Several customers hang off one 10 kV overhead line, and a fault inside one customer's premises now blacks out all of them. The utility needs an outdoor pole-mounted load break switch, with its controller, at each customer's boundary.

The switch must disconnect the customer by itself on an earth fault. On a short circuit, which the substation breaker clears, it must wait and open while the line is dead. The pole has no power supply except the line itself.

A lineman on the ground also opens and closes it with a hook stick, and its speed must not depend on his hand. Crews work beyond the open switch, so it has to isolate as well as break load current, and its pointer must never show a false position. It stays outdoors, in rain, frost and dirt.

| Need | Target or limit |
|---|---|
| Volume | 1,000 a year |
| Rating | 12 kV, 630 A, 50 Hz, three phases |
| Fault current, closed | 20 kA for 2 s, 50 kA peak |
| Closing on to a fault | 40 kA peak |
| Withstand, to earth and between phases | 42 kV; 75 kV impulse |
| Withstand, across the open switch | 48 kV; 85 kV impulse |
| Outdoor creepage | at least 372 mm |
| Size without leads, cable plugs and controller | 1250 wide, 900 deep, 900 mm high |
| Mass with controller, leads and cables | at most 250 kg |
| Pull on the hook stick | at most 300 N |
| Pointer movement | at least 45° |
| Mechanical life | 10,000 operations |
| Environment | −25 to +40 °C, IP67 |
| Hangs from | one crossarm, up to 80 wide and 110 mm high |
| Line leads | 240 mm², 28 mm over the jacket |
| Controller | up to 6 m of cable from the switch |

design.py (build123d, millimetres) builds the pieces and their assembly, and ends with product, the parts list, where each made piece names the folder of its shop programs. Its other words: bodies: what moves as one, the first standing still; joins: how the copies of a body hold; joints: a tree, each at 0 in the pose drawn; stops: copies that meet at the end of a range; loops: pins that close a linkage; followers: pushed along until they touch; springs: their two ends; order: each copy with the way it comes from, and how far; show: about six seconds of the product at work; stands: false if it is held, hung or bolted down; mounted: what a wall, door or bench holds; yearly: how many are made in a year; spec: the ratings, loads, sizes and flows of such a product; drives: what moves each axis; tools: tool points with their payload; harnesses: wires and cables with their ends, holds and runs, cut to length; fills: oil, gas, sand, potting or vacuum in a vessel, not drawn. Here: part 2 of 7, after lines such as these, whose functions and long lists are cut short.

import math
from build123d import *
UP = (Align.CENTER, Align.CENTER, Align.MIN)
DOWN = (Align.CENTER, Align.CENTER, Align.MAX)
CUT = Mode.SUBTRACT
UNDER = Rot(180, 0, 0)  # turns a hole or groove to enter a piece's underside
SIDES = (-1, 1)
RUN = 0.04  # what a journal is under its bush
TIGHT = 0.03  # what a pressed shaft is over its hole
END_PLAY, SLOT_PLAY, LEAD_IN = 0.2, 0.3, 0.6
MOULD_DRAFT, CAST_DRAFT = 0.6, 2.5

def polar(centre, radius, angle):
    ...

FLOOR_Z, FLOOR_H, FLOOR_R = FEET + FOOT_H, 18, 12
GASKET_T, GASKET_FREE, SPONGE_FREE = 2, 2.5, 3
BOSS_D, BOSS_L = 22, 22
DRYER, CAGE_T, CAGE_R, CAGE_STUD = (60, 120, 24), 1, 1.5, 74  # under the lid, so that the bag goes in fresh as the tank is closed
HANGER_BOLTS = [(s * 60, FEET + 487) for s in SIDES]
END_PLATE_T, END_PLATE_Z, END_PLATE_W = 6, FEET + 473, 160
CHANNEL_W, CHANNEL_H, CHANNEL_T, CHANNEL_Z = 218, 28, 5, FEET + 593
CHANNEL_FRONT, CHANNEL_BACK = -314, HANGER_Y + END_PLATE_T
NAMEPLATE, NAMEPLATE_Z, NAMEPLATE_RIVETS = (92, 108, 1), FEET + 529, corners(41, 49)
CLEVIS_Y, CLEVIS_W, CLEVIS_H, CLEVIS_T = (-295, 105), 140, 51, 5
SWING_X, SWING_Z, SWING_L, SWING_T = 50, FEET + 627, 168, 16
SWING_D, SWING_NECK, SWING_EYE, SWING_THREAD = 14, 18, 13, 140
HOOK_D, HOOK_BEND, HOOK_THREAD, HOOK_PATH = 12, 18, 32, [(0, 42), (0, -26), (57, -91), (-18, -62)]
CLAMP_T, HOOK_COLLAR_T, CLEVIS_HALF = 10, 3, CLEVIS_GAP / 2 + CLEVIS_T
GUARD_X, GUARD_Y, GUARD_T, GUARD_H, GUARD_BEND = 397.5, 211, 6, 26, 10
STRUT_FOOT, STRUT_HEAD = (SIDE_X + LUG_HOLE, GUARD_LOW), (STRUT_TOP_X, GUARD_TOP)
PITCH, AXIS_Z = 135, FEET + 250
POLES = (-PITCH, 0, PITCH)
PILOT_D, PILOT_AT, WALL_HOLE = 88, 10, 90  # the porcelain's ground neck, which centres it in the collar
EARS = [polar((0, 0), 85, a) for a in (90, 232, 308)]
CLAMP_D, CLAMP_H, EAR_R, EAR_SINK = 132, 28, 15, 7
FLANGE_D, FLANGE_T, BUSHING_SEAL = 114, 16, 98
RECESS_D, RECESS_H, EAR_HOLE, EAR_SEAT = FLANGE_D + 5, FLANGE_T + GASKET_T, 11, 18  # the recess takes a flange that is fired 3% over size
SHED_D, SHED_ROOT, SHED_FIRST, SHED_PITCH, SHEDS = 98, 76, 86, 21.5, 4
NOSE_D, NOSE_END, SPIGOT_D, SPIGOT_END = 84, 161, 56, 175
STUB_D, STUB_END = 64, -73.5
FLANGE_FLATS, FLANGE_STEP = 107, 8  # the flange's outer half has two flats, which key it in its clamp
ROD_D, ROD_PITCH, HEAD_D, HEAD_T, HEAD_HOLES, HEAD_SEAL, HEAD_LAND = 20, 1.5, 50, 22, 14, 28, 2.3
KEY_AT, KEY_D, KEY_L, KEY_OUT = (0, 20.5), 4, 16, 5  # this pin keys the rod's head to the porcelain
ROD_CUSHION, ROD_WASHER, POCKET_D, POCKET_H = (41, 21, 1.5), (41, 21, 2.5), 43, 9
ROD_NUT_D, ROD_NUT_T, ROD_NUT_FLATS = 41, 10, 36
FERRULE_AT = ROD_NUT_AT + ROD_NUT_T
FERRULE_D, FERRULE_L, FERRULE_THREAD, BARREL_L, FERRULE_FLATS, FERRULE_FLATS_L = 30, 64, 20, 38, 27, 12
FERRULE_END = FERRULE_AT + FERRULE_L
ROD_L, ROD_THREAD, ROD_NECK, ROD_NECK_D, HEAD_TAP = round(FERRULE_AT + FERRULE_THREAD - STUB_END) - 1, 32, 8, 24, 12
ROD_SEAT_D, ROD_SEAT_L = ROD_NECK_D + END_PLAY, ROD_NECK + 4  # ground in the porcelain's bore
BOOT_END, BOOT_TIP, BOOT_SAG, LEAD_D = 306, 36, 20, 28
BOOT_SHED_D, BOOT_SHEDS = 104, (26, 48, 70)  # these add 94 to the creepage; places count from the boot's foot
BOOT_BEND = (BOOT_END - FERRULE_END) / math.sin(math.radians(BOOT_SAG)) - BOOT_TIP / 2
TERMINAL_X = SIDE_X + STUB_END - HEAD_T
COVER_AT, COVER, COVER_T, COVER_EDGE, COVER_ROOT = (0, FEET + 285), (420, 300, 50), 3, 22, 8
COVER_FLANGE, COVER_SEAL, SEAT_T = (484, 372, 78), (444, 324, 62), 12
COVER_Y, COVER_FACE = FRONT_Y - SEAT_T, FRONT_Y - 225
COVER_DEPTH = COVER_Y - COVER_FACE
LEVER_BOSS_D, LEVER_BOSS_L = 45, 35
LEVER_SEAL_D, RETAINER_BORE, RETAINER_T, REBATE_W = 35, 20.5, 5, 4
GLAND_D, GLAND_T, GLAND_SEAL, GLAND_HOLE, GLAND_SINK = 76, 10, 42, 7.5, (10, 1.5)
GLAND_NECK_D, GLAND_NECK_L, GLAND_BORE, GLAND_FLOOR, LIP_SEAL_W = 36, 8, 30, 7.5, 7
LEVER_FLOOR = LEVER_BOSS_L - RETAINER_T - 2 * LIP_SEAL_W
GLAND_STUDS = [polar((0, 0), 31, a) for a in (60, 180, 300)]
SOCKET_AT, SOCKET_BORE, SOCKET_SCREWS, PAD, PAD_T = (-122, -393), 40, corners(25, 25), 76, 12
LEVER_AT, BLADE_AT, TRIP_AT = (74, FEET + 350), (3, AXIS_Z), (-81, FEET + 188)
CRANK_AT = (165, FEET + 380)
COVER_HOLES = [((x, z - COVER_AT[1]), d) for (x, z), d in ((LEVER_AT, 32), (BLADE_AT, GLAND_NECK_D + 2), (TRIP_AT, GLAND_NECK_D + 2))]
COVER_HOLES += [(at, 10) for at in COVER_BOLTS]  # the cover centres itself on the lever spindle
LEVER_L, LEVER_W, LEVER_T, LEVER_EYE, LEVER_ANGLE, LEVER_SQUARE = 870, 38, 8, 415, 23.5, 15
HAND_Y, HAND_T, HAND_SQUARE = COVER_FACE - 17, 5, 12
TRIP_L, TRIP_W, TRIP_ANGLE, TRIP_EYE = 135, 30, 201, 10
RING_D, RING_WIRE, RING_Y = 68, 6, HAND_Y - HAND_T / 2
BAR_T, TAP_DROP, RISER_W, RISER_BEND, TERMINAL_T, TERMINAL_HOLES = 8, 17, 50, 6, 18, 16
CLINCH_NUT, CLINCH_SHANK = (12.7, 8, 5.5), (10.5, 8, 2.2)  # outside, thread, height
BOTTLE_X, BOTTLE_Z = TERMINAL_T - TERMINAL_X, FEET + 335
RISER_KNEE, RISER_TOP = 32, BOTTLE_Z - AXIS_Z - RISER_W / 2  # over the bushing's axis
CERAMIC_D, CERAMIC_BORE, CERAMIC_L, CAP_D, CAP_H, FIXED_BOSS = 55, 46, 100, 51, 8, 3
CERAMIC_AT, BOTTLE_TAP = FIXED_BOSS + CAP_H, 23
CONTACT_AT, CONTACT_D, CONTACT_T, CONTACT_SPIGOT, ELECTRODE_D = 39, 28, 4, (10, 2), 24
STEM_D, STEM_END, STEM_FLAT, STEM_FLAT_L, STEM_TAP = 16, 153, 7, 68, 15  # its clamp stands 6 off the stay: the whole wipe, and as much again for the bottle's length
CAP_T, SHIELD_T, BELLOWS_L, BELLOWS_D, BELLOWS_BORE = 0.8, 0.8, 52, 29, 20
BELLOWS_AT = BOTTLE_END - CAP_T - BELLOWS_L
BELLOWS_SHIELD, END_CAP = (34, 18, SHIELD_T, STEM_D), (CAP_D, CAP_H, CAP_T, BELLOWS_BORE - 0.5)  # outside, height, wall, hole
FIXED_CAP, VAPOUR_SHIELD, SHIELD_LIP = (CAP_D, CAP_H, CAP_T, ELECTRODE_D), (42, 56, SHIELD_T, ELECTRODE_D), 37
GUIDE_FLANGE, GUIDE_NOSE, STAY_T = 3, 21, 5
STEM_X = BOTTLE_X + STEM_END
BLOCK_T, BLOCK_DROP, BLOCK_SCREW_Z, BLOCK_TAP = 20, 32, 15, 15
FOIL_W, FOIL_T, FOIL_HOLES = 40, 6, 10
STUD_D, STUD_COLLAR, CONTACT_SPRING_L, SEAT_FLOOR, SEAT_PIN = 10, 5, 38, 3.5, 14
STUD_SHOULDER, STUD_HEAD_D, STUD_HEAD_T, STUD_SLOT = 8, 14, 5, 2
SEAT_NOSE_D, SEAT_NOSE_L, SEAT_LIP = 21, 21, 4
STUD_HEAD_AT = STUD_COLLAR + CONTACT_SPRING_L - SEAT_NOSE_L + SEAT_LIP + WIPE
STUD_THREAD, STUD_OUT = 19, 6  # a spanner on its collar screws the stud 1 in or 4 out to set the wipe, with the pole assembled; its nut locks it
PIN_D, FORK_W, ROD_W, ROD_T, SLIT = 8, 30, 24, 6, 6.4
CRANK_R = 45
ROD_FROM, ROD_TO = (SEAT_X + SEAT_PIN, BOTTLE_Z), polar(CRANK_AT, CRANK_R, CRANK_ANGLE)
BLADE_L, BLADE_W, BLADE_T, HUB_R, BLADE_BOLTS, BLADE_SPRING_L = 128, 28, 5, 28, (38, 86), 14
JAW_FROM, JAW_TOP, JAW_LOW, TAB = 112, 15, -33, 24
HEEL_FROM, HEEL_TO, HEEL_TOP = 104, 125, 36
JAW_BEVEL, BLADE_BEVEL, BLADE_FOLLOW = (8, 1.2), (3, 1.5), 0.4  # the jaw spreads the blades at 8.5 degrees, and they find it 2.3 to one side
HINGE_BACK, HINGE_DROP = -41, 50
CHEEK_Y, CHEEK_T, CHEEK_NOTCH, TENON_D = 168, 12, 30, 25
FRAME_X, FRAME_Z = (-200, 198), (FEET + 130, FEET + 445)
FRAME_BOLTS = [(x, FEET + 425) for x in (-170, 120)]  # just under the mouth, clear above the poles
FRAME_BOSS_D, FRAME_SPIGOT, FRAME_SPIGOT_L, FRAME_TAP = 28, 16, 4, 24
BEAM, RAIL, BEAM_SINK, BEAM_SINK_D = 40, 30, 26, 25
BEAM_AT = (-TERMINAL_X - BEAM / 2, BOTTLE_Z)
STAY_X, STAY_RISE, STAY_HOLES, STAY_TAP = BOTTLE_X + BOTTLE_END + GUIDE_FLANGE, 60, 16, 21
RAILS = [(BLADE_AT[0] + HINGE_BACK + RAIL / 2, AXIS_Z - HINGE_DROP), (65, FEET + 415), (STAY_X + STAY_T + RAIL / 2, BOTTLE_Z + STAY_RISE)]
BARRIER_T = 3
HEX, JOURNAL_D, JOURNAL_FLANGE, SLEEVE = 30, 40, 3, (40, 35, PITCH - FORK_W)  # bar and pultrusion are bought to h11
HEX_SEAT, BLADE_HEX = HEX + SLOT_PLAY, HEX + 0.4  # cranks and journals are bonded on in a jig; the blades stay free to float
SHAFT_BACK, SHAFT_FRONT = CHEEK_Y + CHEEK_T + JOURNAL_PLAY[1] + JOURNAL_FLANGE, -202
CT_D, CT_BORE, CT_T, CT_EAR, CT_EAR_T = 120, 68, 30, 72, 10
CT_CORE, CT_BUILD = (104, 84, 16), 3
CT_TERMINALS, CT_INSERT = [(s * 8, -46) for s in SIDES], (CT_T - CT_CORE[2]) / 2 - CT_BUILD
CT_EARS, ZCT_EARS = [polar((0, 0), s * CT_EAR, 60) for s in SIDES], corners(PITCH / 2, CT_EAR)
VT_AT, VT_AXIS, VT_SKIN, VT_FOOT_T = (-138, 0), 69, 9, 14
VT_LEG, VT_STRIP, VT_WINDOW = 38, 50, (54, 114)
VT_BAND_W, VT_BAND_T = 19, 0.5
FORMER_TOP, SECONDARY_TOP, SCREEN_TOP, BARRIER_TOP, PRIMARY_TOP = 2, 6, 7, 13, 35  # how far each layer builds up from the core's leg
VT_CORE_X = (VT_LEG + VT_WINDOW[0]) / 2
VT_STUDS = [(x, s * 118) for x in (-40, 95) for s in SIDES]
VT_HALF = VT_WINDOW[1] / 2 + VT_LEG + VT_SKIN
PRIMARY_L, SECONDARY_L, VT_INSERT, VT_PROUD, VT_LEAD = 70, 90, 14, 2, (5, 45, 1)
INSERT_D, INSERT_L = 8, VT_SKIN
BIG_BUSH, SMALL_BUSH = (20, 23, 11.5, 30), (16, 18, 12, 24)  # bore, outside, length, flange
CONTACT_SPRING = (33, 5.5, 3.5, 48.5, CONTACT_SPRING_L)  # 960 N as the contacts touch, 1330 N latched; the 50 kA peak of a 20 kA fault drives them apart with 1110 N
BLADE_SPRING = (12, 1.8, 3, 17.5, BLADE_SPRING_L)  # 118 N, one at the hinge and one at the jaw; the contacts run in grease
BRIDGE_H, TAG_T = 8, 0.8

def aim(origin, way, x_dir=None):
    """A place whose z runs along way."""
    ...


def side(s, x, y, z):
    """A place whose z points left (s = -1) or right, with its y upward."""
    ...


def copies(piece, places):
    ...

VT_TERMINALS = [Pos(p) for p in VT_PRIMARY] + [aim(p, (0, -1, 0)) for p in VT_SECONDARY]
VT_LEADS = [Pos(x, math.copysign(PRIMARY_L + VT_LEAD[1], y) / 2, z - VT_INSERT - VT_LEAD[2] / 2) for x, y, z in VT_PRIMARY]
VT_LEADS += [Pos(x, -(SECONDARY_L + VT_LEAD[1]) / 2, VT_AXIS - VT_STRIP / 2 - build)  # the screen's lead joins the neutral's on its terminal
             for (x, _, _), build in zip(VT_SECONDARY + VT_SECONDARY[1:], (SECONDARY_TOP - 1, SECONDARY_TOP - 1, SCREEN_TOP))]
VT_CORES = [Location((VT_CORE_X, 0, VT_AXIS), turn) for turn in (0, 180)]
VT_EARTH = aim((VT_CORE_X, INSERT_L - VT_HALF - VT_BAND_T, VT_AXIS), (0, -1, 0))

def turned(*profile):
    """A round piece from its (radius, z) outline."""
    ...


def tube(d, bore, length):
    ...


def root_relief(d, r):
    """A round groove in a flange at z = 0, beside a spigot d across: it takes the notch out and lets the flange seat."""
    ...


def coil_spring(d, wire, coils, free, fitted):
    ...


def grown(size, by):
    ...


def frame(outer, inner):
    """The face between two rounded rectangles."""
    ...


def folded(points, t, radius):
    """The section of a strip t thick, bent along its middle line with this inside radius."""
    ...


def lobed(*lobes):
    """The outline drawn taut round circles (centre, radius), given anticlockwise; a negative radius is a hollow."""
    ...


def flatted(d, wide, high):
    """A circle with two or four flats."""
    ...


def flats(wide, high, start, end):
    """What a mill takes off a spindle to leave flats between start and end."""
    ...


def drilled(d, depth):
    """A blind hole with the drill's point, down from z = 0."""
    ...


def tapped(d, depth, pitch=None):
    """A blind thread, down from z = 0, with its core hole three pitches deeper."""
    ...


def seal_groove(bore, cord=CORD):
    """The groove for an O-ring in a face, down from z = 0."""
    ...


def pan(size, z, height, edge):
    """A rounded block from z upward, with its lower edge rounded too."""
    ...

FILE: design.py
def make_desiccant_cage():
    wall, low, top = DRYER[1] / 2 + CAGE_T / 2, CAGE_T / 2, DRYER[2] + CAGE_T / 2
    with BuildPart() as cage:
        section = folded([(-CAGE_STUD - 10, low), (-wall, low), (-wall, top), (wall, top), (wall, low), (CAGE_STUD + 10, low)], CAGE_T, CAGE_R)
        extrude(Plane.YZ * section, amount=DRYER[0] / 2 - CAGE_R, both=True)
        end = (DRYER[0] + CAGE_T) / 2
        with BuildSketch(Plane.XZ):  # two tabs close the ends
            add(folded([(-end, 6), (-end, top), (end, top), (end, 6)], CAGE_T, CAGE_R))
            Rectangle(DRYER[0] - 2 * CAGE_R, 3 * top, mode=CUT)
        extrude(amount=30, both=True)
        with Locations([(0, s * CAGE_STUD) for s in SIDES]):
            Hole(4.25)
        with GridLocations(24, 24, 2, 4):
            Hole(7)
    return cage.part


def make_tie_bridge():
    low, top = CAGE_T / 2, BRIDGE_H - CAGE_T / 2
    with BuildPart() as bridge:
        extrude(Plane.YZ * folded([(-26, low), (-8, low), (-8, top), (8, top), (8, low), (26, low)], CAGE_T, CAGE_R), amount=6, both=True)
    return bridge.part


def make_desiccant_bag():
    with BuildPart() as bag:
        Box(*DRYER, align=UP)
        fillet(bag.edges(), 5)
    return bag.part


def make_fill_valve():
    with BuildPart() as valve:
        add(turned((2, -14), (6, -14), (6, 0), (15, 0), (15, 38), (13, 40), (0, 40), (0, 20), (2, 20)))
    return valve.part


def make_density_gauge():
    """Its union lets the dial be set to look down, so that it is read from the ground."""
    with BuildPart() as gauge:
        add(turned((2, -14), (6, -14), (6, 0), (11, 0), (11, 30), (2, 30)))
        add(aim((0, 0, 58), (0, -1, 0)) * turned((0, -18), (31.5, -18), (31.5, 18), (29, 18), (29, 16), (0, 16)))
    return gauge.part


# Hanger and guards


def make_hanger_channel():
    x, top = (CHANNEL_W - CHANNEL_T) / 2, -CHANNEL_T / 2
    with BuildPart() as channel:
        section = folded([(-x, -CHANNEL_H), (-x, top), (x, top), (x, -CHANNEL_H)], CHANNEL_T, CHANNEL_T)
        extrude(Plane.XZ * section, amount=(CHANNEL_BACK - CHANNEL_FRONT) / 2, both=True)
    return channel.part


def hanger_plate(rivets):
    half, high = CHANNEL_W / 2 - CHANNEL_T, CHANNEL_Z - CHANNEL_T - END_PLATE_Z
    with BuildPart() as plate:
        with BuildSketch() as outline:
            Polygon((-END_PLATE_W / 2, 0), (END_PLATE_W / 2, 0), (half, high - 14), (half, high), (-half, high), (-half, high - 14), align=None)
            fillet(outline.vertices().group_by(Axis.Y)[-1] + outline.vertices().group_by(Axis.Y)[0], CHANNEL_T)
            with Locations([(x, z - END_PLATE_Z) for x, z in HANGER_BOLTS]):
                Circle(5.5, mode=CUT)
            for x, z in rivets:
                with Locations((x, z + NAMEPLATE_Z - END_PLATE_Z)):
                    Circle(1.6, mode=CUT)
        extrude(amount=END_PLATE_T)
    return plate.part


def make_hanger_front_plate():
    return hanger_plate(NAMEPLATE_RIVETS)


def make_hanger_rear_plate():
    return hanger_plate([])


def make_nameplate():
    with BuildPart() as plate:
        with BuildSketch():
            RectangleRounded(*NAMEPLATE[:2], 3)
            with Locations(NAMEPLATE_RIVETS):
                Circle(1.6, mode=CUT)
        extrude(amount=NAMEPLATE[2])
    return plate.part


def make_clevis_cheek():
    with BuildPart() as cheek:
        with BuildSketch() as outline:
            Rectangle(CLEVIS_W, CLEVIS_H, align=(Align.CENTER, Align.MIN))
            fillet(outline.vertices().group_by(Axis.Y)[-1], 16)
            with Locations([(s * SWING_X, SWING_Z - CHANNEL_Z) for s in SIDES]):
                Circle(SWING_EYE / 2, mode=CUT)
        extrude(amount=CLEVIS_T)
    return cheek.part


def swing_eye():
    """A ball with two flats, blended into the shank, as in DIN 444."""
    with BuildPart() as eye:
        Sphere(SWING_D)
        Cylinder(SWING_D / 2, SWING_NECK, align=UP)
        fillet(eye.edges().filter_by(Plane.XY).sort_by(Axis.Z)[-2], 3)
        Box(SWING_L, SWING_T, SWING_L, mode=Mode.INTERSECT)
    return eye.part


def make_swing_bolt():
    with BuildPart() as bolt:
        add(swing_eye())
        Cylinder(SWING_D / 2, SWING_L, align=UP)
        chamfer(bolt.edges().group_by(Axis.Z)[-1], 1.5)
        with Locations(Rot(90, 0, 0)):
            Hole(SWING_EYE / 2)
    return bolt.part


def make_hook_bolt():
    """Pivot of a swing bolt; its hook takes the hoisting sling."""
    with BuildPart() as bolt:
        with BuildLine(Plane.XZ) as path:
            FilletPolyline(*HOOK_PATH, radius=HOOK_BEND)
        with BuildSketch(Plane.XY.offset(HOOK_PATH[0][1])):
            Circle(HOOK_D / 2)
        sweep(path=path.line)
    return bolt.part


def make_hook_collar():
    return tube(20, 12, HOOK_COLLAR_T)


def make_clamp_plate():
    with BuildPart() as plate:
        knee = (2 * SWING_X + 24, CLAMP_T / 2)
        extrude(Plane.XZ * folded([(-22, CLAMP_T / 2), knee, polar(knee, 32, 30)], CLAMP_T, 12), amount=24, both=True)
        Hole(7.5)
        with BuildSketch():
            SlotCenterPoint((3 * SWING_X, 0), (2 * SWING_X, 0), 16)  # the other bolt swings into this fork
        extrude(amount=3 * CLAMP_T, mode=CUT)
    return plate.part


def make_guard_rail():
    x, y = GUARD_X - GUARD_T / 2 - STRUT_FOOT[0], GUARD_Y + GUARD_T / 2
    with BuildPart() as rail:
        extrude(folded([(-14, -y), (x, -y), (x, y), (-14, y)], GUARD_T, GUARD_BEND), amount=GUARD_H / 2, both=True)
        with Locations(Rot(90, 0, 0)):
            Hole(5.5)
    return rail.part


def make_guard_strut():
    with BuildPart() as strut:
        with BuildSketch():
            with Locations((-13, 0)):
                RectangleRounded(math.dist(STRUT_FOOT, STRUT_HEAD) + 19, 25, 3, align=(Align.MIN, Align.CENTER))
            Circle(5.5, mode=CUT)
        extrude(amount=GUARD_T)
    return strut.part


# Bushings


def fired_bushing():
    bore, face, pocket = ROD_D / 2 + 1.5, BOSS_L + FLANGE_T, SPIGOT_END - POCKET_H
    crests = [SHED_FIRST + k * SHED_PITCH for k in range(SHEDS)]
    outline = [(bore, STUB_END), (STUB_D / 2 - 3, STUB_END), (STUB_D / 2, STUB_END + 3), (STUB_D / 2, -2), (PILOT_D / 2, PILOT_AT), (PILOT_D / 2, BOSS_L)]
    outline += [(FLANGE_D / 2, BOSS_L), (FLANGE_D / 2, face), (SHED_D / 2, face), (SHED_D / 2, SHED_FIRST - SHED_PITCH + 4), (SHED_ROOT / 2, SHED_FIRST - SHED_PITCH + 7)]
    for z in crests[:-1]:
        outline += [(SHED_ROOT / 2, z - 7), (SHED_D / 2, z - 4), (SHED_D / 2, z + 4), (SHED_ROOT / 2, z + 7)]
    outline += [(SHED_ROOT / 2, crests[-1] - 7), (SHED_D / 2, crests[-1] - 4), (SHED_D / 2, crests[-1] + 4), (NOSE_D / 2, NOSE_END)]
    outline += [(SPIGOT_D / 2, NOSE_END), (SPIGOT_D / 2, SPIGOT_END), (POCKET_D / 2, SPIGOT_END), (POCKET_D / 2, pocket), (bore, pocket)]
    with BuildPart() as bushing:
        with BuildSketch(Plane.XZ) as section:
            Polygon(*outline, align=None)
            fillet(section.vertices().filter_by_position(Axis.Y, face + 1, NOSE_END - 1), 4)
        revolve(axis=Axis.Z)
        with Locations([side(s, s * FLANGE_FLATS / 2, 0, face) for s in SIDES]):
            Box(FLANGE_D, 2 * FLANGE_STEP, FLANGE_T, align=UP, mode=CUT)
    return bushing.part


def make_bushing():
    with BuildPart() as bushing:
        add(fired_bushing())
        with Locations((0, 0, STUB_END)):
            Cylinder(ROD_SEAT_D / 2, ROD_SEAT_L, align=UP, mode=CUT)
        add(Pos(*KEY_AT, STUB_END) * UNDER * drilled(KEY_D + SLOT_PLAY, KEY_OUT + 1), mode=CUT)
    return bushing.part


def clamp_casting():
    ring, hollow = ((0, 0), CLAMP_D / 2), ((0, -CLAMP_D), -CLAMP_D / 2)
    top, left, right = [(ear, EAR_R) for ear in EARS]
    with BuildPart() as casting:
        extrude(lobed(top, ring, left, hollow, right, ring), amount=CLAMP_H, taper=CAST_DRAFT)
        with BuildSketch():
            Circle(SHED_D / 2 + 3)
        extrude(amount=CLAMP_H, taper=CAST_DRAFT, mode=CUT)
        fillet(casting.edges().group_by(Axis.Z)[-1], 2)
    return casting.part


def clamp_key():
    """The deep half of the clamp's recess, which takes the flange's flats."""
    with BuildSketch() as key:
        add(flatted(RECESS_D, FLANGE_FLATS + 2 * SLOT_PLAY, CLAMP_D))
        fillet(key.vertices(), 12)
    return key.sketch


def make_bushing_clamp():
    with BuildPart() as clamp:
        add(clamp_casting())
        Cylinder(RECESS_D / 2, FLANGE_T - FLANGE_STEP + 1, align=UP, mode=CUT)
        extrude(clamp_key(), amount=RECESS_H, mode=CUT)
        with Locations([(*ear, CLAMP_H) for ear in EARS]):
            CounterBoreHole(EAR_HOLE / 2, EAR_SEAT / 2, EAR_SINK)
    return clamp.part


def make_clamp_cushion():
    with BuildPart() as cushion:
        extrude(flatted(FLANGE_D, FLANGE_FLATS, CLAMP_D), amount=GASKET_FREE)
        Hole((SHED_D + 1) / 2)
    return cushion.part


def make_bushing_rod():
    with BuildPart() as rod:
        with Locations((0, 0, -HEAD_LAND)):
            Cylinder(HEAD_D / 2, HEAD_T - HEAD_LAND, align=DOWN)
        fillet(rod.edges().filter_by(GeomType.CIRCLE), 2)
        Cylinder(HEAD_SEAL / 2, HEAD_LAND, align=DOWN)  # seats on the porcelain; the gas presses the O-ring against it
        add(turned((0, 0), (ROD_NECK_D / 2, 0), (ROD_NECK_D / 2, ROD_NECK), (ROD_D / 2, ROD_NECK + 2), (0, ROD_NECK + 2)))  # centres the rod in the porcelain
        Cylinder(ROD_D / 2, ROD_L, align=UP)
        chamfer(rod.edges().group_by(Axis.Z)[-1], 1.5)
        with Locations([Pos(s * HEAD_HOLES, 0, -HEAD_T) * UNDER for s in SIDES]):
            add(tapped(8, HEAD_TAP), mode=CUT)
        add(Pos(*KEY_AT, -HEAD_LAND) * drilled(KEY_D - TIGHT, KEY_L - KEY_OUT - HEAD_LAND), mode=CUT)
    return rod.part


def make_rod_cushion():
    return tube(*ROD_CUSHION)


def make_rod_washer():
    return tube(*ROD_WASHER)


def make_rod_nut():
    """Presses the disc springs, and so keeps the gas seal shut whether a lead is on or not."""
    with BuildPart() as nut:
        add(tube(ROD_NUT_D, ROD_D, ROD_NUT_T))
        add(flats(ROD_NUT_FLATS, 60, 3, ROD_NUT_T), mode=CUT)
    return nut.part


def make_lead_ferrule():
    """Crimp barrel, bore 21.5, for the 240 mm2 lead. Jammed on the rod's nut it locks it, and both their threads carry the current."""
    with BuildPart() as ferrule:
        Cylinder(FERRULE_D / 2, FERRULE_L, align=UP)
        add(flats(FERRULE_FLATS, 60, 0, FERRULE_FLATS_L), mode=CUT)
        Cylinder(ROD_D / 2, FERRULE_THREAD, align=UP, mode=CUT)
        Cylinder((ROD_D - ROD_PITCH) / 2, FERRULE_THREAD + 2 * ROD_PITCH, align=UP, mode=CUT)
        with Locations((0, 0, FERRULE_L)):
            Cylinder(21.5 / 2, BARREL_L, align=DOWN, mode=CUT)
    return ferrule.part


BOOT_STIFF = FERRULE_END - NOSE_END


def boot_station(sag):
    """A place on the boot's tail, which sags under the lead."""
    return Pos(0, -BOOT_BEND, BOOT_STIFF) * Rot(sag, 0, 0) * Pos(0, BOOT_BEND, 0)


def make_boot():
    spigot, shoulder, waist = SPIGOT_END - NOSE_END, FERRULE_AT - NOSE_END, 26
    neck, nut, barrel = (0.97 * d / 2 for d in (SPIGOT_D, ROD_NUT_D, FERRULE_D))  # stretched on
    lip, sheds = NOSE_D / 2 - 1, []
    for z in BOOT_SHEDS:
        near, far = (waist + (lip - waist) * (BOOT_STIFF - z - out) / (BOOT_STIFF - 12) for out in (-4, 4))
        sheds += [(near, z - 4), (BOOT_SHED_D / 2, z - 1.5), (BOOT_SHED_D / 2, z + 1.5), (far, z + 4)]
    with BuildPart() as boot:
        for sag, r in ((0, waist), (BOOT_SAG / 2, 21.5), (BOOT_SAG, BOOT_TIP / 2)):
            with BuildSketch(Plane(boot_station(sag))):
                Circle(r)
        loft()
        with BuildSketch(Plane(boot_station(-2))):
            Circle(LEAD_D / 2)
        revolve(axis=Axis((0, -BOOT_BEND, BOOT_STIFF), (1, 0, 0)), revolution_arc=BOOT_SAG + 4, mode=CUT)
        add(turned((neck, 0), (NOSE_D / 2, 0), (lip, 12), *sheds, (waist, BOOT_STIFF), (barrel, BOOT_STIFF),
                   (barrel, shoulder), (nut, shoulder), (nut, spigot), (neck, spigot)))
    return boot.part


# Cover, levers and pointer


def make_cover():
    with BuildPart() as cover:
        with BuildSketch():
            RectangleRounded(*COVER_FLANGE)
        extrude(amount=COVER_T)
        with BuildSketch():
            RectangleRounded(*COVER)
        extrude(amount=COVER_DEPTH)
        fillet(cover.edges().group_by(Axis.Z)[-1], COVER_EDGE)
        fillet(cover.faces().filter_by(Plane.XY).sort_by(Axis.Z)[1].inner_wires()[0].edges(), COVER_ROOT)
        add(Pos(0, 0, COVER_DEPTH) * UNDER * pan(grown(COVER, -COVER_T), COVER_T, COVER_DEPTH, COVER_EDGE - COVER_T), mode=CUT)
        fillet(cover.faces().sort_by(Axis.Z)[0].inner_wires()[0].edges(), COVER_ROOT + COVER_T)
        for at, d in COVER_HOLES:
            with Locations(at):
                Hole(d / 2)
        with Locations(aim((SOCKET_AT[0], 0, COVER_Y - SOCKET_AT[1]), (0, -1, 0))):
            Cylinder(SOCKET_BORE / 2, COVER[1], align=UP, mode=CUT)
    return cover.part


def make_lever_boss():
    """Holds a bush and two lip seals 20 x 35 x 7, back to back with grease between them; it is bored square to the cover's flange once it is welded on."""
    bush, seal = BIG_BUSH[1] / 2, LEVER_SEAL_D / 2
    return turned((bush, 0), (LEVER_BOSS_D / 2, 0), (LEVER_BOSS_D / 2, LEVER_BOSS_L), (seal + 0.5, LEVER_BOSS_L), (seal, LEVER_BOSS_L - 0.5), (seal, LEVER_FLOOR), (bush, LEVER_FLOOR))


def make_seal_retainer():
    """Pressed into the boss over a fill of grease: it holds the seals against the gas, and keeps rain and ice off them."""
    return chamfered_tube(LEVER_SEAL_D + 2 * TIGHT, RETAINER_BORE, RETAINER_T)


def make_socket_pad():
    with BuildPart() as pad:
        with BuildSketch():
            RectangleRounded(PAD, PAD, 6)
            Circle(SOCKET_BORE / 2, mode=CUT)
            with Locations(SOCKET_SCREWS):
                Circle(2.5, mode=CUT)
        extrude(amount=PAD_T)
        add(Pos(0, 0, PAD_T) * seal_groove(SOCKET_BORE + 6, 3), mode=CUT)
    return pad.part


def make_pointer_flange():
    """Holds two lip seals 16 x 30 x 7, back to back with grease between them, and centres itself on the spindle before its nuts are tightened."""
    bore, neck = GLAND_BORE / 2, GLAND_NECK_D / 2
    with BuildPart() as flange:
        add(turned((bore + 0.5, -GLAND_NECK_L), (neck, -GLAND_NECK_L), (neck, 0), (GLAND_D / 2, 0), (GLAND_D / 2, GLAND_T - 1), (GLAND_D / 2 - 1, GLAND_T),
                   (8.25, GLAND_T), (8.25, GLAND_FLOOR), (bore, GLAND_FLOOR), (bore, 1 - GLAND_NECK_L)))
        add(UNDER * seal_groove(GLAND_SEAL, 3), mode=CUT)
        with Locations([Pos(at) * UNDER for at in GLAND_STUDS]):
            CounterBoreHole(GLAND_HOLE / 2, GLAND_SINK[0] / 2, GLAND_SINK[1])
    return flange.part


def make_trip_flange():
    with BuildPart() as flange:
        add(make_pointer_flange())
        split(bisect_by=Plane.YZ.offset(28), keep=Keep.BOTTOM)
    return flange.part


def make_main_lever():
    top = LEVER_W / 2
    with BuildPart() as lever:
        with BuildSketch():
            RectangleRounded(LEVER_L, LEVER_W, 15)
            with BuildSketch(mode=Mode.PRIVATE) as notch:  # for the hook stick
                Polygon((LEVER_EYE - 58, top + 5), (LEVER_EYE - 22, -top - 1), (LEVER_EYE - 21, top + 5), align=None)
                fillet(notch.vertices().sort_by(Axis.Y)[0], 5)
            add([notch.sketch, notch.sketch.rotate(Axis.Y, 180)], mode=CUT)
            with Locations([(s * LEVER_EYE, 0) for s in SIDES]):
                Circle(12, mode=CUT)
            add(flatted(BIG_BUSH[0], LEVER_SQUARE, LEVER_SQUARE), mode=CUT)
        extrude(amount=LEVER_T)
    return lever.part


def make_trip_lever():
    with BuildPart() as lever:
        with BuildSketch():
            SlotCenterPoint((TRIP_L / 2, 0), (TRIP_L, 0), TRIP_W)
            add(flatted(SMALL_BUSH[0], HAND_SQUARE, HAND_SQUARE), mode=CUT)
            with Locations((TRIP_L, 0)):
                Circle(TRIP_EYE / 2, mode=CUT)
        extrude(amount=HAND_T)
    return lever.part


def make_pull_ring():
    with BuildPart() as ring:
        Torus(RING_D / 2, RING_WIRE / 2)
    return ring.part


def make_pointer():
    with BuildPart() as pointer:
        with BuildSketch():
            with Locations((-18, 0)):
                RectangleRounded(100, 24, 1.5, align=(Align.MIN, Align.CENTER))
            add(flatted(SMALL_BUSH[0], HAND_SQUARE, HAND_SQUARE), mode=CUT)
        extrude(amount=HAND_T)
    return pointer.part


# Vacuum interrupter


def make_fixed_electrode():
    tip, r = CONTACT_AT - CONTACT_T, (ELECTRODE_D - RUN) / 2
    with BuildPart() as electrode:
        add(turned((0, 0), (15, 0), (16, 1), (16, FIXED_BOSS), (r, FIXED_BOSS), (r, tip - LEAD_IN), (r - LEAD_IN, tip), (0, tip)))
        add(UNDER * tapped(10, BOTTLE_TAP), mode=CUT)
        with Locations((0, 0, tip)):
            Hole(CONTACT_SPIGOT[0] / 2, CONTACT_SPIGOT[1])
    return electrode.part


def make_fixed_cap():
    """Kovar shrinks with the alumina as they cool from the braze, and the thin rim takes what is left."""
    return cup(*FIXED_CAP)


def make_ceramic():
    return tube(CERAMIC_D, CERAMIC_BORE, CERAMIC_L)


def make_vapour_shield():
    """Keeps the arc's vapour off the ceramic; its lip is turned in to ease the field."""
    d, height, t, hole = VAPOUR_SHIELD
    wall, lip = (d - t) / 2, (SHIELD_LIP + t) / 2
    with BuildPart() as shield:
        revolve(Plane.XZ * folded([(hole / 2, t / 2), (wall, t / 2), (wall, height - 2 * (wall - lip)), (lip, height)], t, 4 * t), axis=Axis.Z)
    return shield.part


def make_contact():
    """A butt contact that touches on a ring; its spigot centres it for the braze."""
    d, length = CONTACT_SPIGOT
    with BuildPart() as contact:
        Cylinder(CONTACT_D / 2, CONTACT_T, align=UP)
        fillet(contact.edges().group_by(Axis.Z)[0], 2)
        Cylinder(d / 2 - RUN, CONTACT_T + length - END_PLAY, align=UP)
        Hole(d / 2, 0.5)
    return contact.part


def stem_outline():
    start, (socket, depth) = CONTACT_AT + CONTACT_T, CONTACT_SPIGOT
    shoulder, end, r = BELLOWS_AT - SHIELD_T - start, STEM_END - start, (STEM_D - RUN) / 2
    return [(0, depth), (socket / 2, depth), (socket / 2, 0), (ELECTRODE_D / 2, 0), (ELECTRODE_D / 2, 4), (11, 5), (11, shoulder), (r, shoulder), (r, end - 0.5), (r - 0.5, end), (0, end)]


def make_moving_stem():
    end = STEM_END - CONTACT_AT - CONTACT_T
    with BuildPart() as stem:
        add(turned(*stem_outline()))
        add(Pos(0, 0, end) * tapped(8, STEM_TAP), mode=CUT)
        with Locations((0, STEM_FLAT, end)):  # keeps the bellows from being twisted
            Box(STEM_D, 4, STEM_FLAT_L, align=(Align.CENTER, Align.MIN, Align.MAX), mode=CUT)
    return stem.part


def cup(d, height, t, hole):
    """A drawn cup with its floor on z = 0."""
    with BuildPart() as piece:
        Cylinder(d / 2, height, align=UP)
        fillet(piece.edges().group_by(Axis.Z)[0], 3 * t)
        offset(amount=-t, openings=piece.faces().sort_by(Axis.Z)[-1])
        Hole(hole / 2)
    return piece.part


def make_bellows_shield():
    return cup(*BELLOWS_SHIELD)


def make_end_cap():
    return cup(*END_CAP)


def make_bellows():
    return tube(BELLOWS_D, BELLOWS_BORE, BELLOWS_L)


def make_stem_guide():
    with BuildPart() as guide:
        Cylinder(18, GUIDE_FLANGE, align=UP)
        with BuildSketch(Plane.XY.offset(GUIDE_FLANGE)):
            Circle((GUIDE_NOSE - END_PLAY) / 2)
        extrude(amount=STAY_T, taper=MOULD_DRAFT)
        with BuildSketch():
            Circle(BELLOWS_BORE / 2 - SLOT_PLAY)
        extrude(amount=-18, taper=MOULD_DRAFT)
        add([root_relief(BELLOWS_BORE - 2 * SLOT_PLAY, 0.8), Pos(0, 0, GUIDE_FLANGE) * root_relief(GUIDE_NOSE - END_PLAY, 0.8)], mode=CUT)
        with BuildSketch(Plane.XY.offset(-18)) as bore:
            Circle(STEM_D / 2 + 0.1)
            with Locations((0, STEM_FLAT + 0.1)):
                Rectangle(STEM_D, 4, align=(Align.CENTER, Align.MIN), mode=CUT)
            fillet(bore.vertices().group_by(Axis.Y)[-1], 1.5)
        extrude(amount=18 + GUIDE_FLANGE + STAY_T, taper=-MOULD_DRAFT, mode=CUT)
    return guide.part


def make_bottle_stay():
    """Holds the bottle's moving end against the pull of the other phases in a fault."""
    bolts = [(-s * STAY_HOLES, STAY_RISE) for s in SIDES]
    with BuildPart() as stay:
        extrude(lobed(((0, 0), 21), *[(at, 13) for at in bolts]), amount=STAY_T)
        Hole(GUIDE_NOSE / 2)
        with Locations(bolts):
            Hole(4.5)
    return stay.part


# Conductors and the drive of each pole


def make_riser():
    """Eighty copper foils, press-welded at the ends. It is bolted to its rod in the empty tank; the frame comes down on its pad, and its gooseneck gives between the two."""
    mid, pad, reach = BAR_T / 2, RISER_TOP - BAR_T / 2, TERMINAL_T + RISER_BEND + BAR_T / 2
    with BuildPart() as riser:
        section = folded([(-RISER_W, mid), (RISER_KNEE, mid), (RISER_KNEE, reach), (pad, reach), (pad, 0)], BAR_T, RISER_BEND)
        extrude(Plane.YZ * section, amount=RISER_W, both=True)
        with BuildSketch():
            SlotCenterPoint((0, RISER_TOP), (0, 0), RISER_W)
            with Locations([(s * HEAD_HOLES, 0) for s in SIDES]):
                Circle(4.5, mode=CUT)
            with Locations((0, -TAP_DROP)):
                Circle(2.5, mode=CUT)
        extrude(amount=reach + BAR_T, mode=Mode.INTERSECT)
        with Locations([aim((s * TERMINAL_HOLES, pad, TERMINAL_T / 2), (0, 1, 0)) for s in SIDES]):
            Cylinder(CLINCH_SHANK[0] / 2, BAR_T, mode=CUT)
    return riser.part


def make_bottle_terminal():
    """Lies between beam and bottle; two long bolts draw the riser's pad up to it, and are torqued from straight above."""
    with BuildPart() as terminal:
        Box(RISER_W, RISER_W, TERMINAL_T, align=UP)
        fillet(terminal.edges().filter_by(Axis.Y), 3)
        Hole(5.5)
        with Locations([aim((s * TERMINAL_HOLES, 0, TERMINAL_T / 2), (0, 1, 0)) for s in SIDES]):
            Hole(4.5)
    return terminal.part


def make_stem_clamp():
    top = BLOCK_SCREW_Z + 8
    with BuildPart() as clamp:
        with BuildSketch():
            with Locations((0, -BLOCK_DROP)):
                RectangleRounded(FOIL_W, BLOCK_DROP + top, 3, align=(Align.CENTER, Align.MIN))
            Circle(STEM_D / 2, mode=CUT)
            Rectangle(2, top, align=(Align.CENTER, Align.MIN), mode=CUT)
        extrude(amount=BLOCK_T)
        with Locations(side(-1, -FOIL_W / 2, BLOCK_SCREW_Z, BLOCK_T / 2)):
            CounterBoreHole(3.3, 5.5, 7, depth=FOIL_W / 2)
            Hole(3)
        with Locations([aim((s * FOIL_HOLES, -BLOCK_DROP, BLOCK_T / 2), (0, -1, 0)) for s in SIDES]):
            add(tapped(8, BLOCK_TAP), mode=CUT)
    return clamp.part


def make_foil_link():
    """Sixty copper foils, press-welded at the ends; its origin is under the stem's end."""
    foot = BLADE_AT[0] + HINGE_BACK - BAR_T - FOIL_T / 2 - STEM_X
    bolts = RAILS[0][1] - BOTTLE_Z + BLOCK_DROP
    with BuildPart() as link:
        section = folded([(0, -FOIL_T / 2), (foot - 26, -FOIL_T / 2), (foot, bolts + 20), (foot, bolts - 14)], FOIL_T, 18)
        extrude(Plane.XZ * section, amount=FOIL_W / 2, both=True)
        for s in SIDES:
            with Locations((-BLOCK_T / 2, s * FOIL_HOLES, 0), side(1, foot, s * FOIL_HOLES, bolts)):
                Cylinder(4.5, 2 * FOIL_T, mode=CUT)
    return link.part


def make_hinge_foot():
    with BuildPart() as foot:
        with BuildSketch():
            with Locations((0, 22)):
                RectangleRounded(44, 22 + HINGE_DROP + RAIL / 2, 6, align=(Align.CENTER, Align.MAX))
            Rectangle(BAR_T + 0.1, TAB + 0.1, mode=CUT)
            with Locations([(s * FOIL_HOLES, -HINGE_DROP) for s in SIDES]):
                Circle(4.5, mode=CUT)
        extrude(amount=BAR_T)
    return foot.part


def make_hinge_plate():
    with BuildPart() as plate:
        with BuildSketch():
            Circle(HUB_R)
            Rectangle(-HINGE_BACK, 40, align=(Align.MAX, Align.CENTER))
            Rectangle(BAR_T - HINGE_BACK, TAB, align=(Align.MAX, Align.CENTER))
            Circle(18, mode=CUT)
        extrude(amount=BAR_T)
    return plate.part


def make_jaw_foot():
    with BuildPart() as foot:
        with BuildSketch():
            RectangleRounded(50, 56, 14)
            Rectangle(BAR_T + 0.1, TAB + 0.1, mode=CUT)
            with Locations([(s * HEAD_HOLES, 0) for s in SIDES]):
                Circle(4.5, mode=CUT)
        extrude(amount=BAR_T)
    return foot.part


def lead_in(edge, inward, t, bevel):
    """What is ground off both faces of a contact t thick, along its edge at y = edge."""
    long, deep = bevel
    with BuildPart() as waste:
        with BuildSketch(Plane.YZ):
            Polygon((edge, 0), (edge + inward * long, 0), (edge, deep), align=None)
        extrude(amount=BLADE_L, both=True)
        mirror(about=Plane.XY.offset(t / 2))
    return waste.part


def make_jaw():
    """Reaches far below the axis, so that the blades stay on it until the bottle is fully open."""
    length = TERMINAL_X - BAR_T - BLADE_AT[0] - JAW_FROM
    with BuildPart() as jaw:
        with BuildSketch() as outline:
            with Locations((0, JAW_LOW)):
                Rectangle(length, JAW_TOP - JAW_LOW, align=Align.MIN)
            fillet(outline.vertices().group_by(Axis.X)[0], 3)
            with Locations((length, 0)):
                Rectangle(BAR_T, TAB, align=(Align.MIN, Align.CENTER))
        extrude(amount=BAR_T)
        add(lead_in(JAW_LOW, 1, BAR_T, JAW_BEVEL), mode=CUT)
    return jaw.part


def make_blade():
    """Its heel is the last to leave the jaw, 25 ms or more after the bottle's contacts have parted."""
    half = BLADE_W / 2
    with BuildPart() as blade:
        with BuildSketch() as outline:
            Polygon((0, -half), (BLADE_L, -half), (BLADE_L, half), (HEEL_TO, HEEL_TOP), (HEEL_FROM, HEEL_TOP), (HEEL_FROM - HEEL_TOP + half, half), (0, half), align=None)
            fillet(outline.vertices().filter_by_position(Axis.X, 1, BLADE_L), 8)
            Circle(HUB_R)
            RegularPolygon(BLADE_HEX / 2, 6, major_radius=False, mode=CUT)
            with Locations([(r, 0) for r in BLADE_BOLTS]):
                Circle(3.3, mode=CUT)
        extrude(amount=BLADE_T)
        add(lead_in(HEEL_TOP, -1, BLADE_T, BLADE_BEVEL), mode=CUT)
    return blade.part


def make_blade_spacer():
    """Shorter than the jaw is thick, so the spring presses the blades on it as they wear."""
    with BuildPart() as spacer:
        with BuildSketch():
            Circle(6)
            Circle(3.1, mode=CUT)
        extrude(amount=BAR_T - 2 * BLADE_FOLLOW, taper=MOULD_DRAFT)
    return spacer.part


def make_blade_spring():
    return coil_spring(*BLADE_SPRING)


def make_drive_stud():
    """Round, so that it turns in the spring's seat; the seat's lip pulls it open by its head once the wipe is spent."""
    r, head, end = (STUD_D - 0.1) / 2, (STUD_HEAD_D - END_PLAY) / 2, STUD_HEAD_AT + STUD_HEAD_T
    with BuildPart() as stud:
        add(turned((0, -STUD_THREAD), (3, -STUD_THREAD), (4, 1 - STUD_THREAD), (4, STUD_SHOULDER), (r, STUD_SHOULDER), (r, STUD_HEAD_AT), (head, STUD_HEAD_AT), (head, end), (0, end)))
        with Locations((0, 0, end)):
            Box(STUD_HEAD_D, STUD_SLOT, STUD_SLOT, align=DOWN, mode=CUT)
    return stud.part


def make_stud_collar():
    """Screwed home on the stud's shoulder, it cages the contact spring."""
    with BuildPart() as collar:
        add(turned((4, 0), (16, 0), (16, STUD_COLLAR), (SEAT_NOSE_D / 2, STUD_COLLAR), (SEAT_NOSE_D / 2, STUD_SHOULDER), (4, STUD_SHOULDER)))
        add(flats(FORK_W, 60, 0, STUD_COLLAR), mode=CUT)
    return collar.part


def make_contact_spring():
    return coil_spring(*CONTACT_SPRING)

def make_spring_seat():
    length, nose, lip, bore = SEAT_PIN + 9, SEAT_NOSE_D / 2, SEAT_LIP - SEAT_NOSE_L, STUD_HEAD_D / 2
    with BuildPart() as seat:
        add(turned((STUD_D / 2, -SEAT_NOSE_L), (nose - 1, -SEAT_NOSE_L), (nose, 1 - SEAT_NOSE_L), (nose, 0), (17.5, 0), (17.5, length), (bore, length), (bore, lip), (STUD_D / 2, lip)))
        add(flats(FORK_W, 60, 0, length), mode=CUT)
        with Locations((0, 0, SEAT_FLOOR)):
            Box(SLIT, 40, length, align=UP, mode=CUT)
        with Locations(side(1, 0, 0, SEAT_PIN)):
            Hole(PIN_D / 2)
    return seat.part


def make_rod_pin():
    r, groove = (PIN_D - RUN) / 2, FORK_W + END_PLAY
    return turned((0, -2), (6, -2), (6, 0), (r, 0), (r, groove), (3, groove), (3, groove + 0.75), (r, groove + 0.75), (r, groove + 2.5), (r - 0.5, groove + 3), (0, groove + 3))


def make_insulating_rod():
    """Its ends bear the contact force, and its pins only pull; the crank's pin rises and falls in the cross slot."""
    length = ROD_TO[0] - ROD_FROM[0]
    with BuildPart() as rod:
        with BuildSketch():
            with Locations((length, 0)):
                Rectangle(length + SEAT_PIN - SEAT_FLOOR, ROD_W, align=(Align.MAX, Align.CENTER))
                Circle(ROD_W / 2)
                SlotCenterToCenter(2, PIN_D + SLOT_PLAY, rotation=90, mode=CUT)
            Circle(PIN_D / 2, mode=CUT)
        extrude(amount=ROD_T)
    return rod.part


def crank_slit():
    """The room for the insulating rod, whose end bears on its floor."""
    with BuildPart() as slit:
        with BuildSketch(Plane.XZ.offset(-ROD_W / 2 - 0.1)):
            with Locations((CRANK_R + 2, 0)):
                RectangleRounded(42, SLIT, 1.5)
        extrude(amount=40, taper=-MOULD_DRAFT)
    return slit.part


def crank_moulding():
    with BuildPart() as moulding:
        extrude(lobed(((0, 0), 25), ((CRANK_R, 0), 18)), amount=FORK_W / 2, both=True, taper=2 * MOULD_DRAFT)
        with BuildSketch():
            RegularPolygon(HEX_SEAT / 2, 6, major_radius=False)
        extrude(amount=FORK_W / 2, both=True, taper=-MOULD_DRAFT, mode=CUT)
        add(crank_slit(), mode=CUT)
    return moulding.part


def make_pole_crank():
    with BuildPart() as crank:
        add(crank_moulding())
        with Locations((CRANK_R, 0)):
            Hole(PIN_D / 2)
    return crank.part


def make_insulating_shaft():
    with BuildPart() as shaft:
        with BuildSketch():
            RegularPolygon(HEX / 2, 6, major_radius=False)
        extrude(amount=SHAFT_BACK - SHAFT_FRONT)
    return shaft.part


def make_crank_shaft():
    """A steel core under the cranks and sleeves: glass alone would twist away the wipe of the farthest pole."""
    return make_insulating_shaft()


def make_shaft_sleeve():
    return tube(*SLEEVE)


def make_shaft_journal():
    with BuildPart() as journal:
        Cylinder(25, JOURNAL_FLANGE, align=UP)
        with BuildSketch():
            Circle((JOURNAL_D - SLOT_PLAY) / 2)
        extrude(amount=-CHEEK_T, taper=MOULD_DRAFT)
        add(root_relief(JOURNAL_D - SLOT_PLAY, 1.2), mode=CUT)
        with BuildSketch(Plane.XY.offset(-CHEEK_T)):
            RegularPolygon(HEX_SEAT / 2, 6, major_radius=False)
            with PolarLocations(HEX_SEAT / math.sqrt(3) - 1.3, 6):  # round reliefs for the shaft's corners
                Circle(1.5)
        extrude(amount=CHEEK_T + JOURNAL_FLANGE, taper=-MOULD_DRAFT, mode=CUT)
    return journal.part


# Insulating frame; flat pieces are drawn about the bushings' axis


def from_axis(points):
    return [(x, z - AXIS_Z) for x, z in points]


def make_frame_cheek():
    """Its lower left corner is cut back to come down past the supply bushings."""
    (left, right), (low, top), notch = FRAME_X, FRAME_Z, AXIS_Z + CHEEK_NOTCH
    with BuildPart() as cheek:
        with BuildSketch() as outline:
            Polygon(*from_axis([(left + CHEEK_NOTCH, low), (right, low), (right, top), (left, top), (left, notch + CHEEK_NOTCH), (left + CHEEK_NOTCH, notch)]), align=None)
            fillet(outline.vertices(), 20)
            for points, d in (([BLADE_AT, CRANK_AT], JOURNAL_D), ([BEAM_AT, *RAILS], TENON_D), (FRAME_BOLTS, FRAME_SPIGOT)):
                with Locations(from_axis(points)):
                    Circle(d / 2, mode=CUT)
        extrude(amount=CHEEK_T)
    return cheek.part


def make_phase_barrier():
    (left, right), (low, top), step = FRAME_X, FRAME_Z, FLOOR_Z + 146
    with BuildPart() as barrier:
        with BuildSketch() as outline:
            Polygon(*from_axis([(left, step), (-70, step), (0, low - 10), (right, low - 10), (right, top), (60, top), (left, BOTTLE_Z + 40)]), align=None)
            fillet(outline.vertices(), 20)
            with Locations(from_axis([BLADE_AT, CRANK_AT])):
                Circle(SLEEVE[0] / 2 + 1, mode=CUT)
            for points, size in (([BEAM_AT], BEAM), (RAILS, RAIL)):
                with Locations(from_axis(points)):
                    RectangleRounded(size + 0.1, size + 0.1, 3, mode=CUT)
        extrude(amount=BARRIER_T)
    return barrier.part


def tenoned(size):
    with BuildPart() as rail:
        with BuildSketch():
            RectangleRounded(size, size, 3)
        extrude(amount=CHEEK_Y, both=True)
        Cylinder(TENON_D / 2 - 0.05, 2 * (CHEEK_Y + CHEEK_T))
    return rail.part


def make_bottle_beam():
    with BuildPart() as beam:
        add(tenoned(BEAM))
        with Locations([side(-1, -BEAM / 2, 0, y) for y in POLES]):
            CounterBoreHole(5.5, BEAM_SINK_D / 2, BEAM_SINK)
    return beam.part


def make_hinge_rail():
    with BuildPart() as rail:
        add(tenoned(RAIL))
        with Locations([side(1, 0, 0, y + s * FOIL_HOLES) for y in POLES for s in SIDES]):
            Hole(4.5)
    return rail.part


def make_stay_rail():
    with BuildPart() as rail:
        add(tenoned(RAIL))
        with Locations([side(-1, -RAIL / 2, 0, y + s * STAY_HOLES) for y in POLES for s in SIDES]):
            add(tapped(8, STAY_TAP), mode=CUT)
    return rail.part


def make_tie_rail():
    return tenoned(RAIL)


# Transformers


def track(d, bore, t, span):
    """A ring about z = CT_T / 2, stretched by span along x."""
    with BuildPart() as ring:
        with BuildSketch(Plane.XY.offset(CT_T / 2)):
            for size, mode in ((d, Mode.ADD), (bore, CUT)):
                if span:
                    SlotCenterToCenter(span, size, mode=mode)
                else:
                    Circle(size / 2, mode=mode)
        extrude(amount=t / 2, both=True)
    return ring.part


def ring_winding(span):
    d, bore, t = CT_CORE
    with BuildPart() as winding:
        add(track(d + 2 * CT_BUILD, bore - 2 * CT_BUILD, t + 2 * CT_BUILD, span))
        with Locations((0, 0, CT_T / 2)):  # the turns fan out between its start and its end
            Box(6, CT_D, CT_T, align=(Align.CENTER, Align.MAX, Align.MIN), mode=CUT)
        add(track(*CT_CORE, span), mode=CUT)
    return winding.part


def ring_casting(span, ears):
    with BuildPart() as body:
        with BuildSketch(Plane.XY.offset(CT_T - CT_EAR_T)):
            for x, y in ears:
                SlotCenterPoint((x, 0.85 * y), (x, y), 24)
            with Locations(ears):
                Circle(6, mode=CUT)
        extrude(amount=CT_EAR_T)
        add(track(CT_D, CT_BORE, CT_T, span))
        with Locations([(*at, CT_T) for at in CT_TERMINALS]):
            Cylinder(INSERT_D / 2, CT_INSERT, align=DOWN, mode=CUT)
        add(ring_winding(span), mode=CUT)
        add(track(*CT_CORE, span), mode=CUT)
    return body.part


def make_winding_terminal():
    return tube(INSERT_D, 4, INSERT_L)


def make_phase_core():
    return track(*CT_CORE, 0)


def make_phase_winding():
    return ring_winding(0)  # 120 turns: 600/5 A


def make_phase_casting():
    return ring_casting(0, CT_EARS)


def make_zero_core():
    return track(*CT_CORE, 2 * PITCH)


def make_zero_winding():
    return ring_winding(2 * PITCH)  # 20/1 A, as six sections in parallel: what flows between them keeps the load current's stray flux out of the core


def make_zero_casting():
    return ring_casting(2 * PITCH, ZCT_EARS)


def make_supply_core():
    """Half of a cut core; the two halves go into the finished coil from its ends."""
    window = (*VT_WINDOW, 4)
    with BuildPart() as core:
        extrude(frame(grown(window, VT_LEG), window), amount=VT_STRIP / 2, both=True)
        split(bisect_by=Plane.XZ)
    return core.part


def make_core_band():
    core = grown((*VT_WINDOW, 4), VT_LEG)
    with BuildPart() as band:
        extrude(frame(grown(core, VT_BAND_T), core), amount=VT_BAND_W / 2, both=True)
    return band.part


def supply_coil(start, end, length):
    """A layer round the core's leg, from start to end off it."""
    with BuildPart() as coil:
        with BuildSketch(Plane.XZ):
            with Locations((0, VT_AXIS)):
                RectangleRounded(VT_LEG + 2 * end, VT_STRIP + 2 * end, end)
                if start:
                    RectangleRounded(VT_LEG + 2 * start, VT_STRIP + 2 * start, start, mode=CUT)
                else:
                    Rectangle(VT_LEG + 2 * VT_BAND_T + END_PLAY, VT_STRIP + END_PLAY, mode=CUT)
        extrude(amount=length / 2, both=True)
    return coil.part


def make_supply_former():
    return supply_coil(0, FORMER_TOP, SECONDARY_L)


def make_supply_secondary():
    return supply_coil(FORMER_TOP, SECONDARY_TOP, SECONDARY_L)  # 600 turns of 0.7: 220 V


def make_supply_screen():
    """One turn of foil, its ends lapped over film. It is earthed, so a breakdown of the primary can't reach the 220 V."""
    return supply_coil(SECONDARY_TOP, SCREEN_TOP, SECONDARY_L)


def make_supply_barrier():
    return supply_coil(SCREEN_TOP, BARRIER_TOP, SECONDARY_L)


def make_supply_primary():
    return supply_coil(BARRIER_TOP, PRIMARY_TOP, PRIMARY_L)  # 27200 turns of 0.14: 10 kV


def make_supply_casting():
    half, far = VT_LEG / 2 + PRIMARY_TOP + VT_SKIN, 2 * VT_CORE_X + VT_LEG / 2 + VT_SKIN
    shoulder = VT_AXIS + VT_STRIP / 2 + VT_SKIN
    with BuildPart() as body:
        with BuildSketch(Plane.XZ) as outline:
            Polygon((-half, 0), (far, 0), (far, shoulder), (half, shoulder), (half, 2 * VT_AXIS), (-half, 2 * VT_AXIS), align=None)
            fillet(outline.vertices().filter_by_position(Axis.Y, 1, 200), 16)
        extrude(amount=VT_HALF, both=True)
        with BuildSketch():
            with Locations(((far - half) / 2, 0)):
                RectangleRounded(far + half, 2 * VT_HALF + 56, 10)
            with Locations(VT_STUDS):
                Circle(5, mode=CUT)
        extrude(amount=VT_FOOT_T)
        for inside in (*copies(make_supply_core(), VT_CORES), VT_CORES[0] * make_core_band(), make_supply_primary()):
            add(inside, mode=CUT)
        with BuildSketch(Plane.XZ):
            with Locations((0, VT_AXIS)):
                RectangleRounded(*grown((VT_LEG, VT_STRIP, 0), BARRIER_TOP))
        extrude(amount=SECONDARY_L / 2, both=True, mode=CUT)
        with Locations(VT_TERMINALS):
            Cylinder(6, VT_INSERT, align=DOWN, mode=CUT)
        with Locations(VT_EARTH):  # this insert lies on the core's band and earths it
            Cylinder(INSERT_D / 2, INSERT_L, align=UP, mode=CUT)
        with Locations(VT_LEADS):
            Box(*VT_LEAD, mode=CUT)
    return body.part


def make_supply_lead():
    with BuildPart() as lead:
        Box(*VT_LEAD)
    return lead.part


def make_supply_terminal():
    with BuildPart() as terminal:
        with Locations((0, 0, VT_PROUD)):
            Cylinder(6, VT_INSERT + VT_PROUD, align=DOWN)
            add(tapped(5, 9), mode=CUT)
    return terminal.part
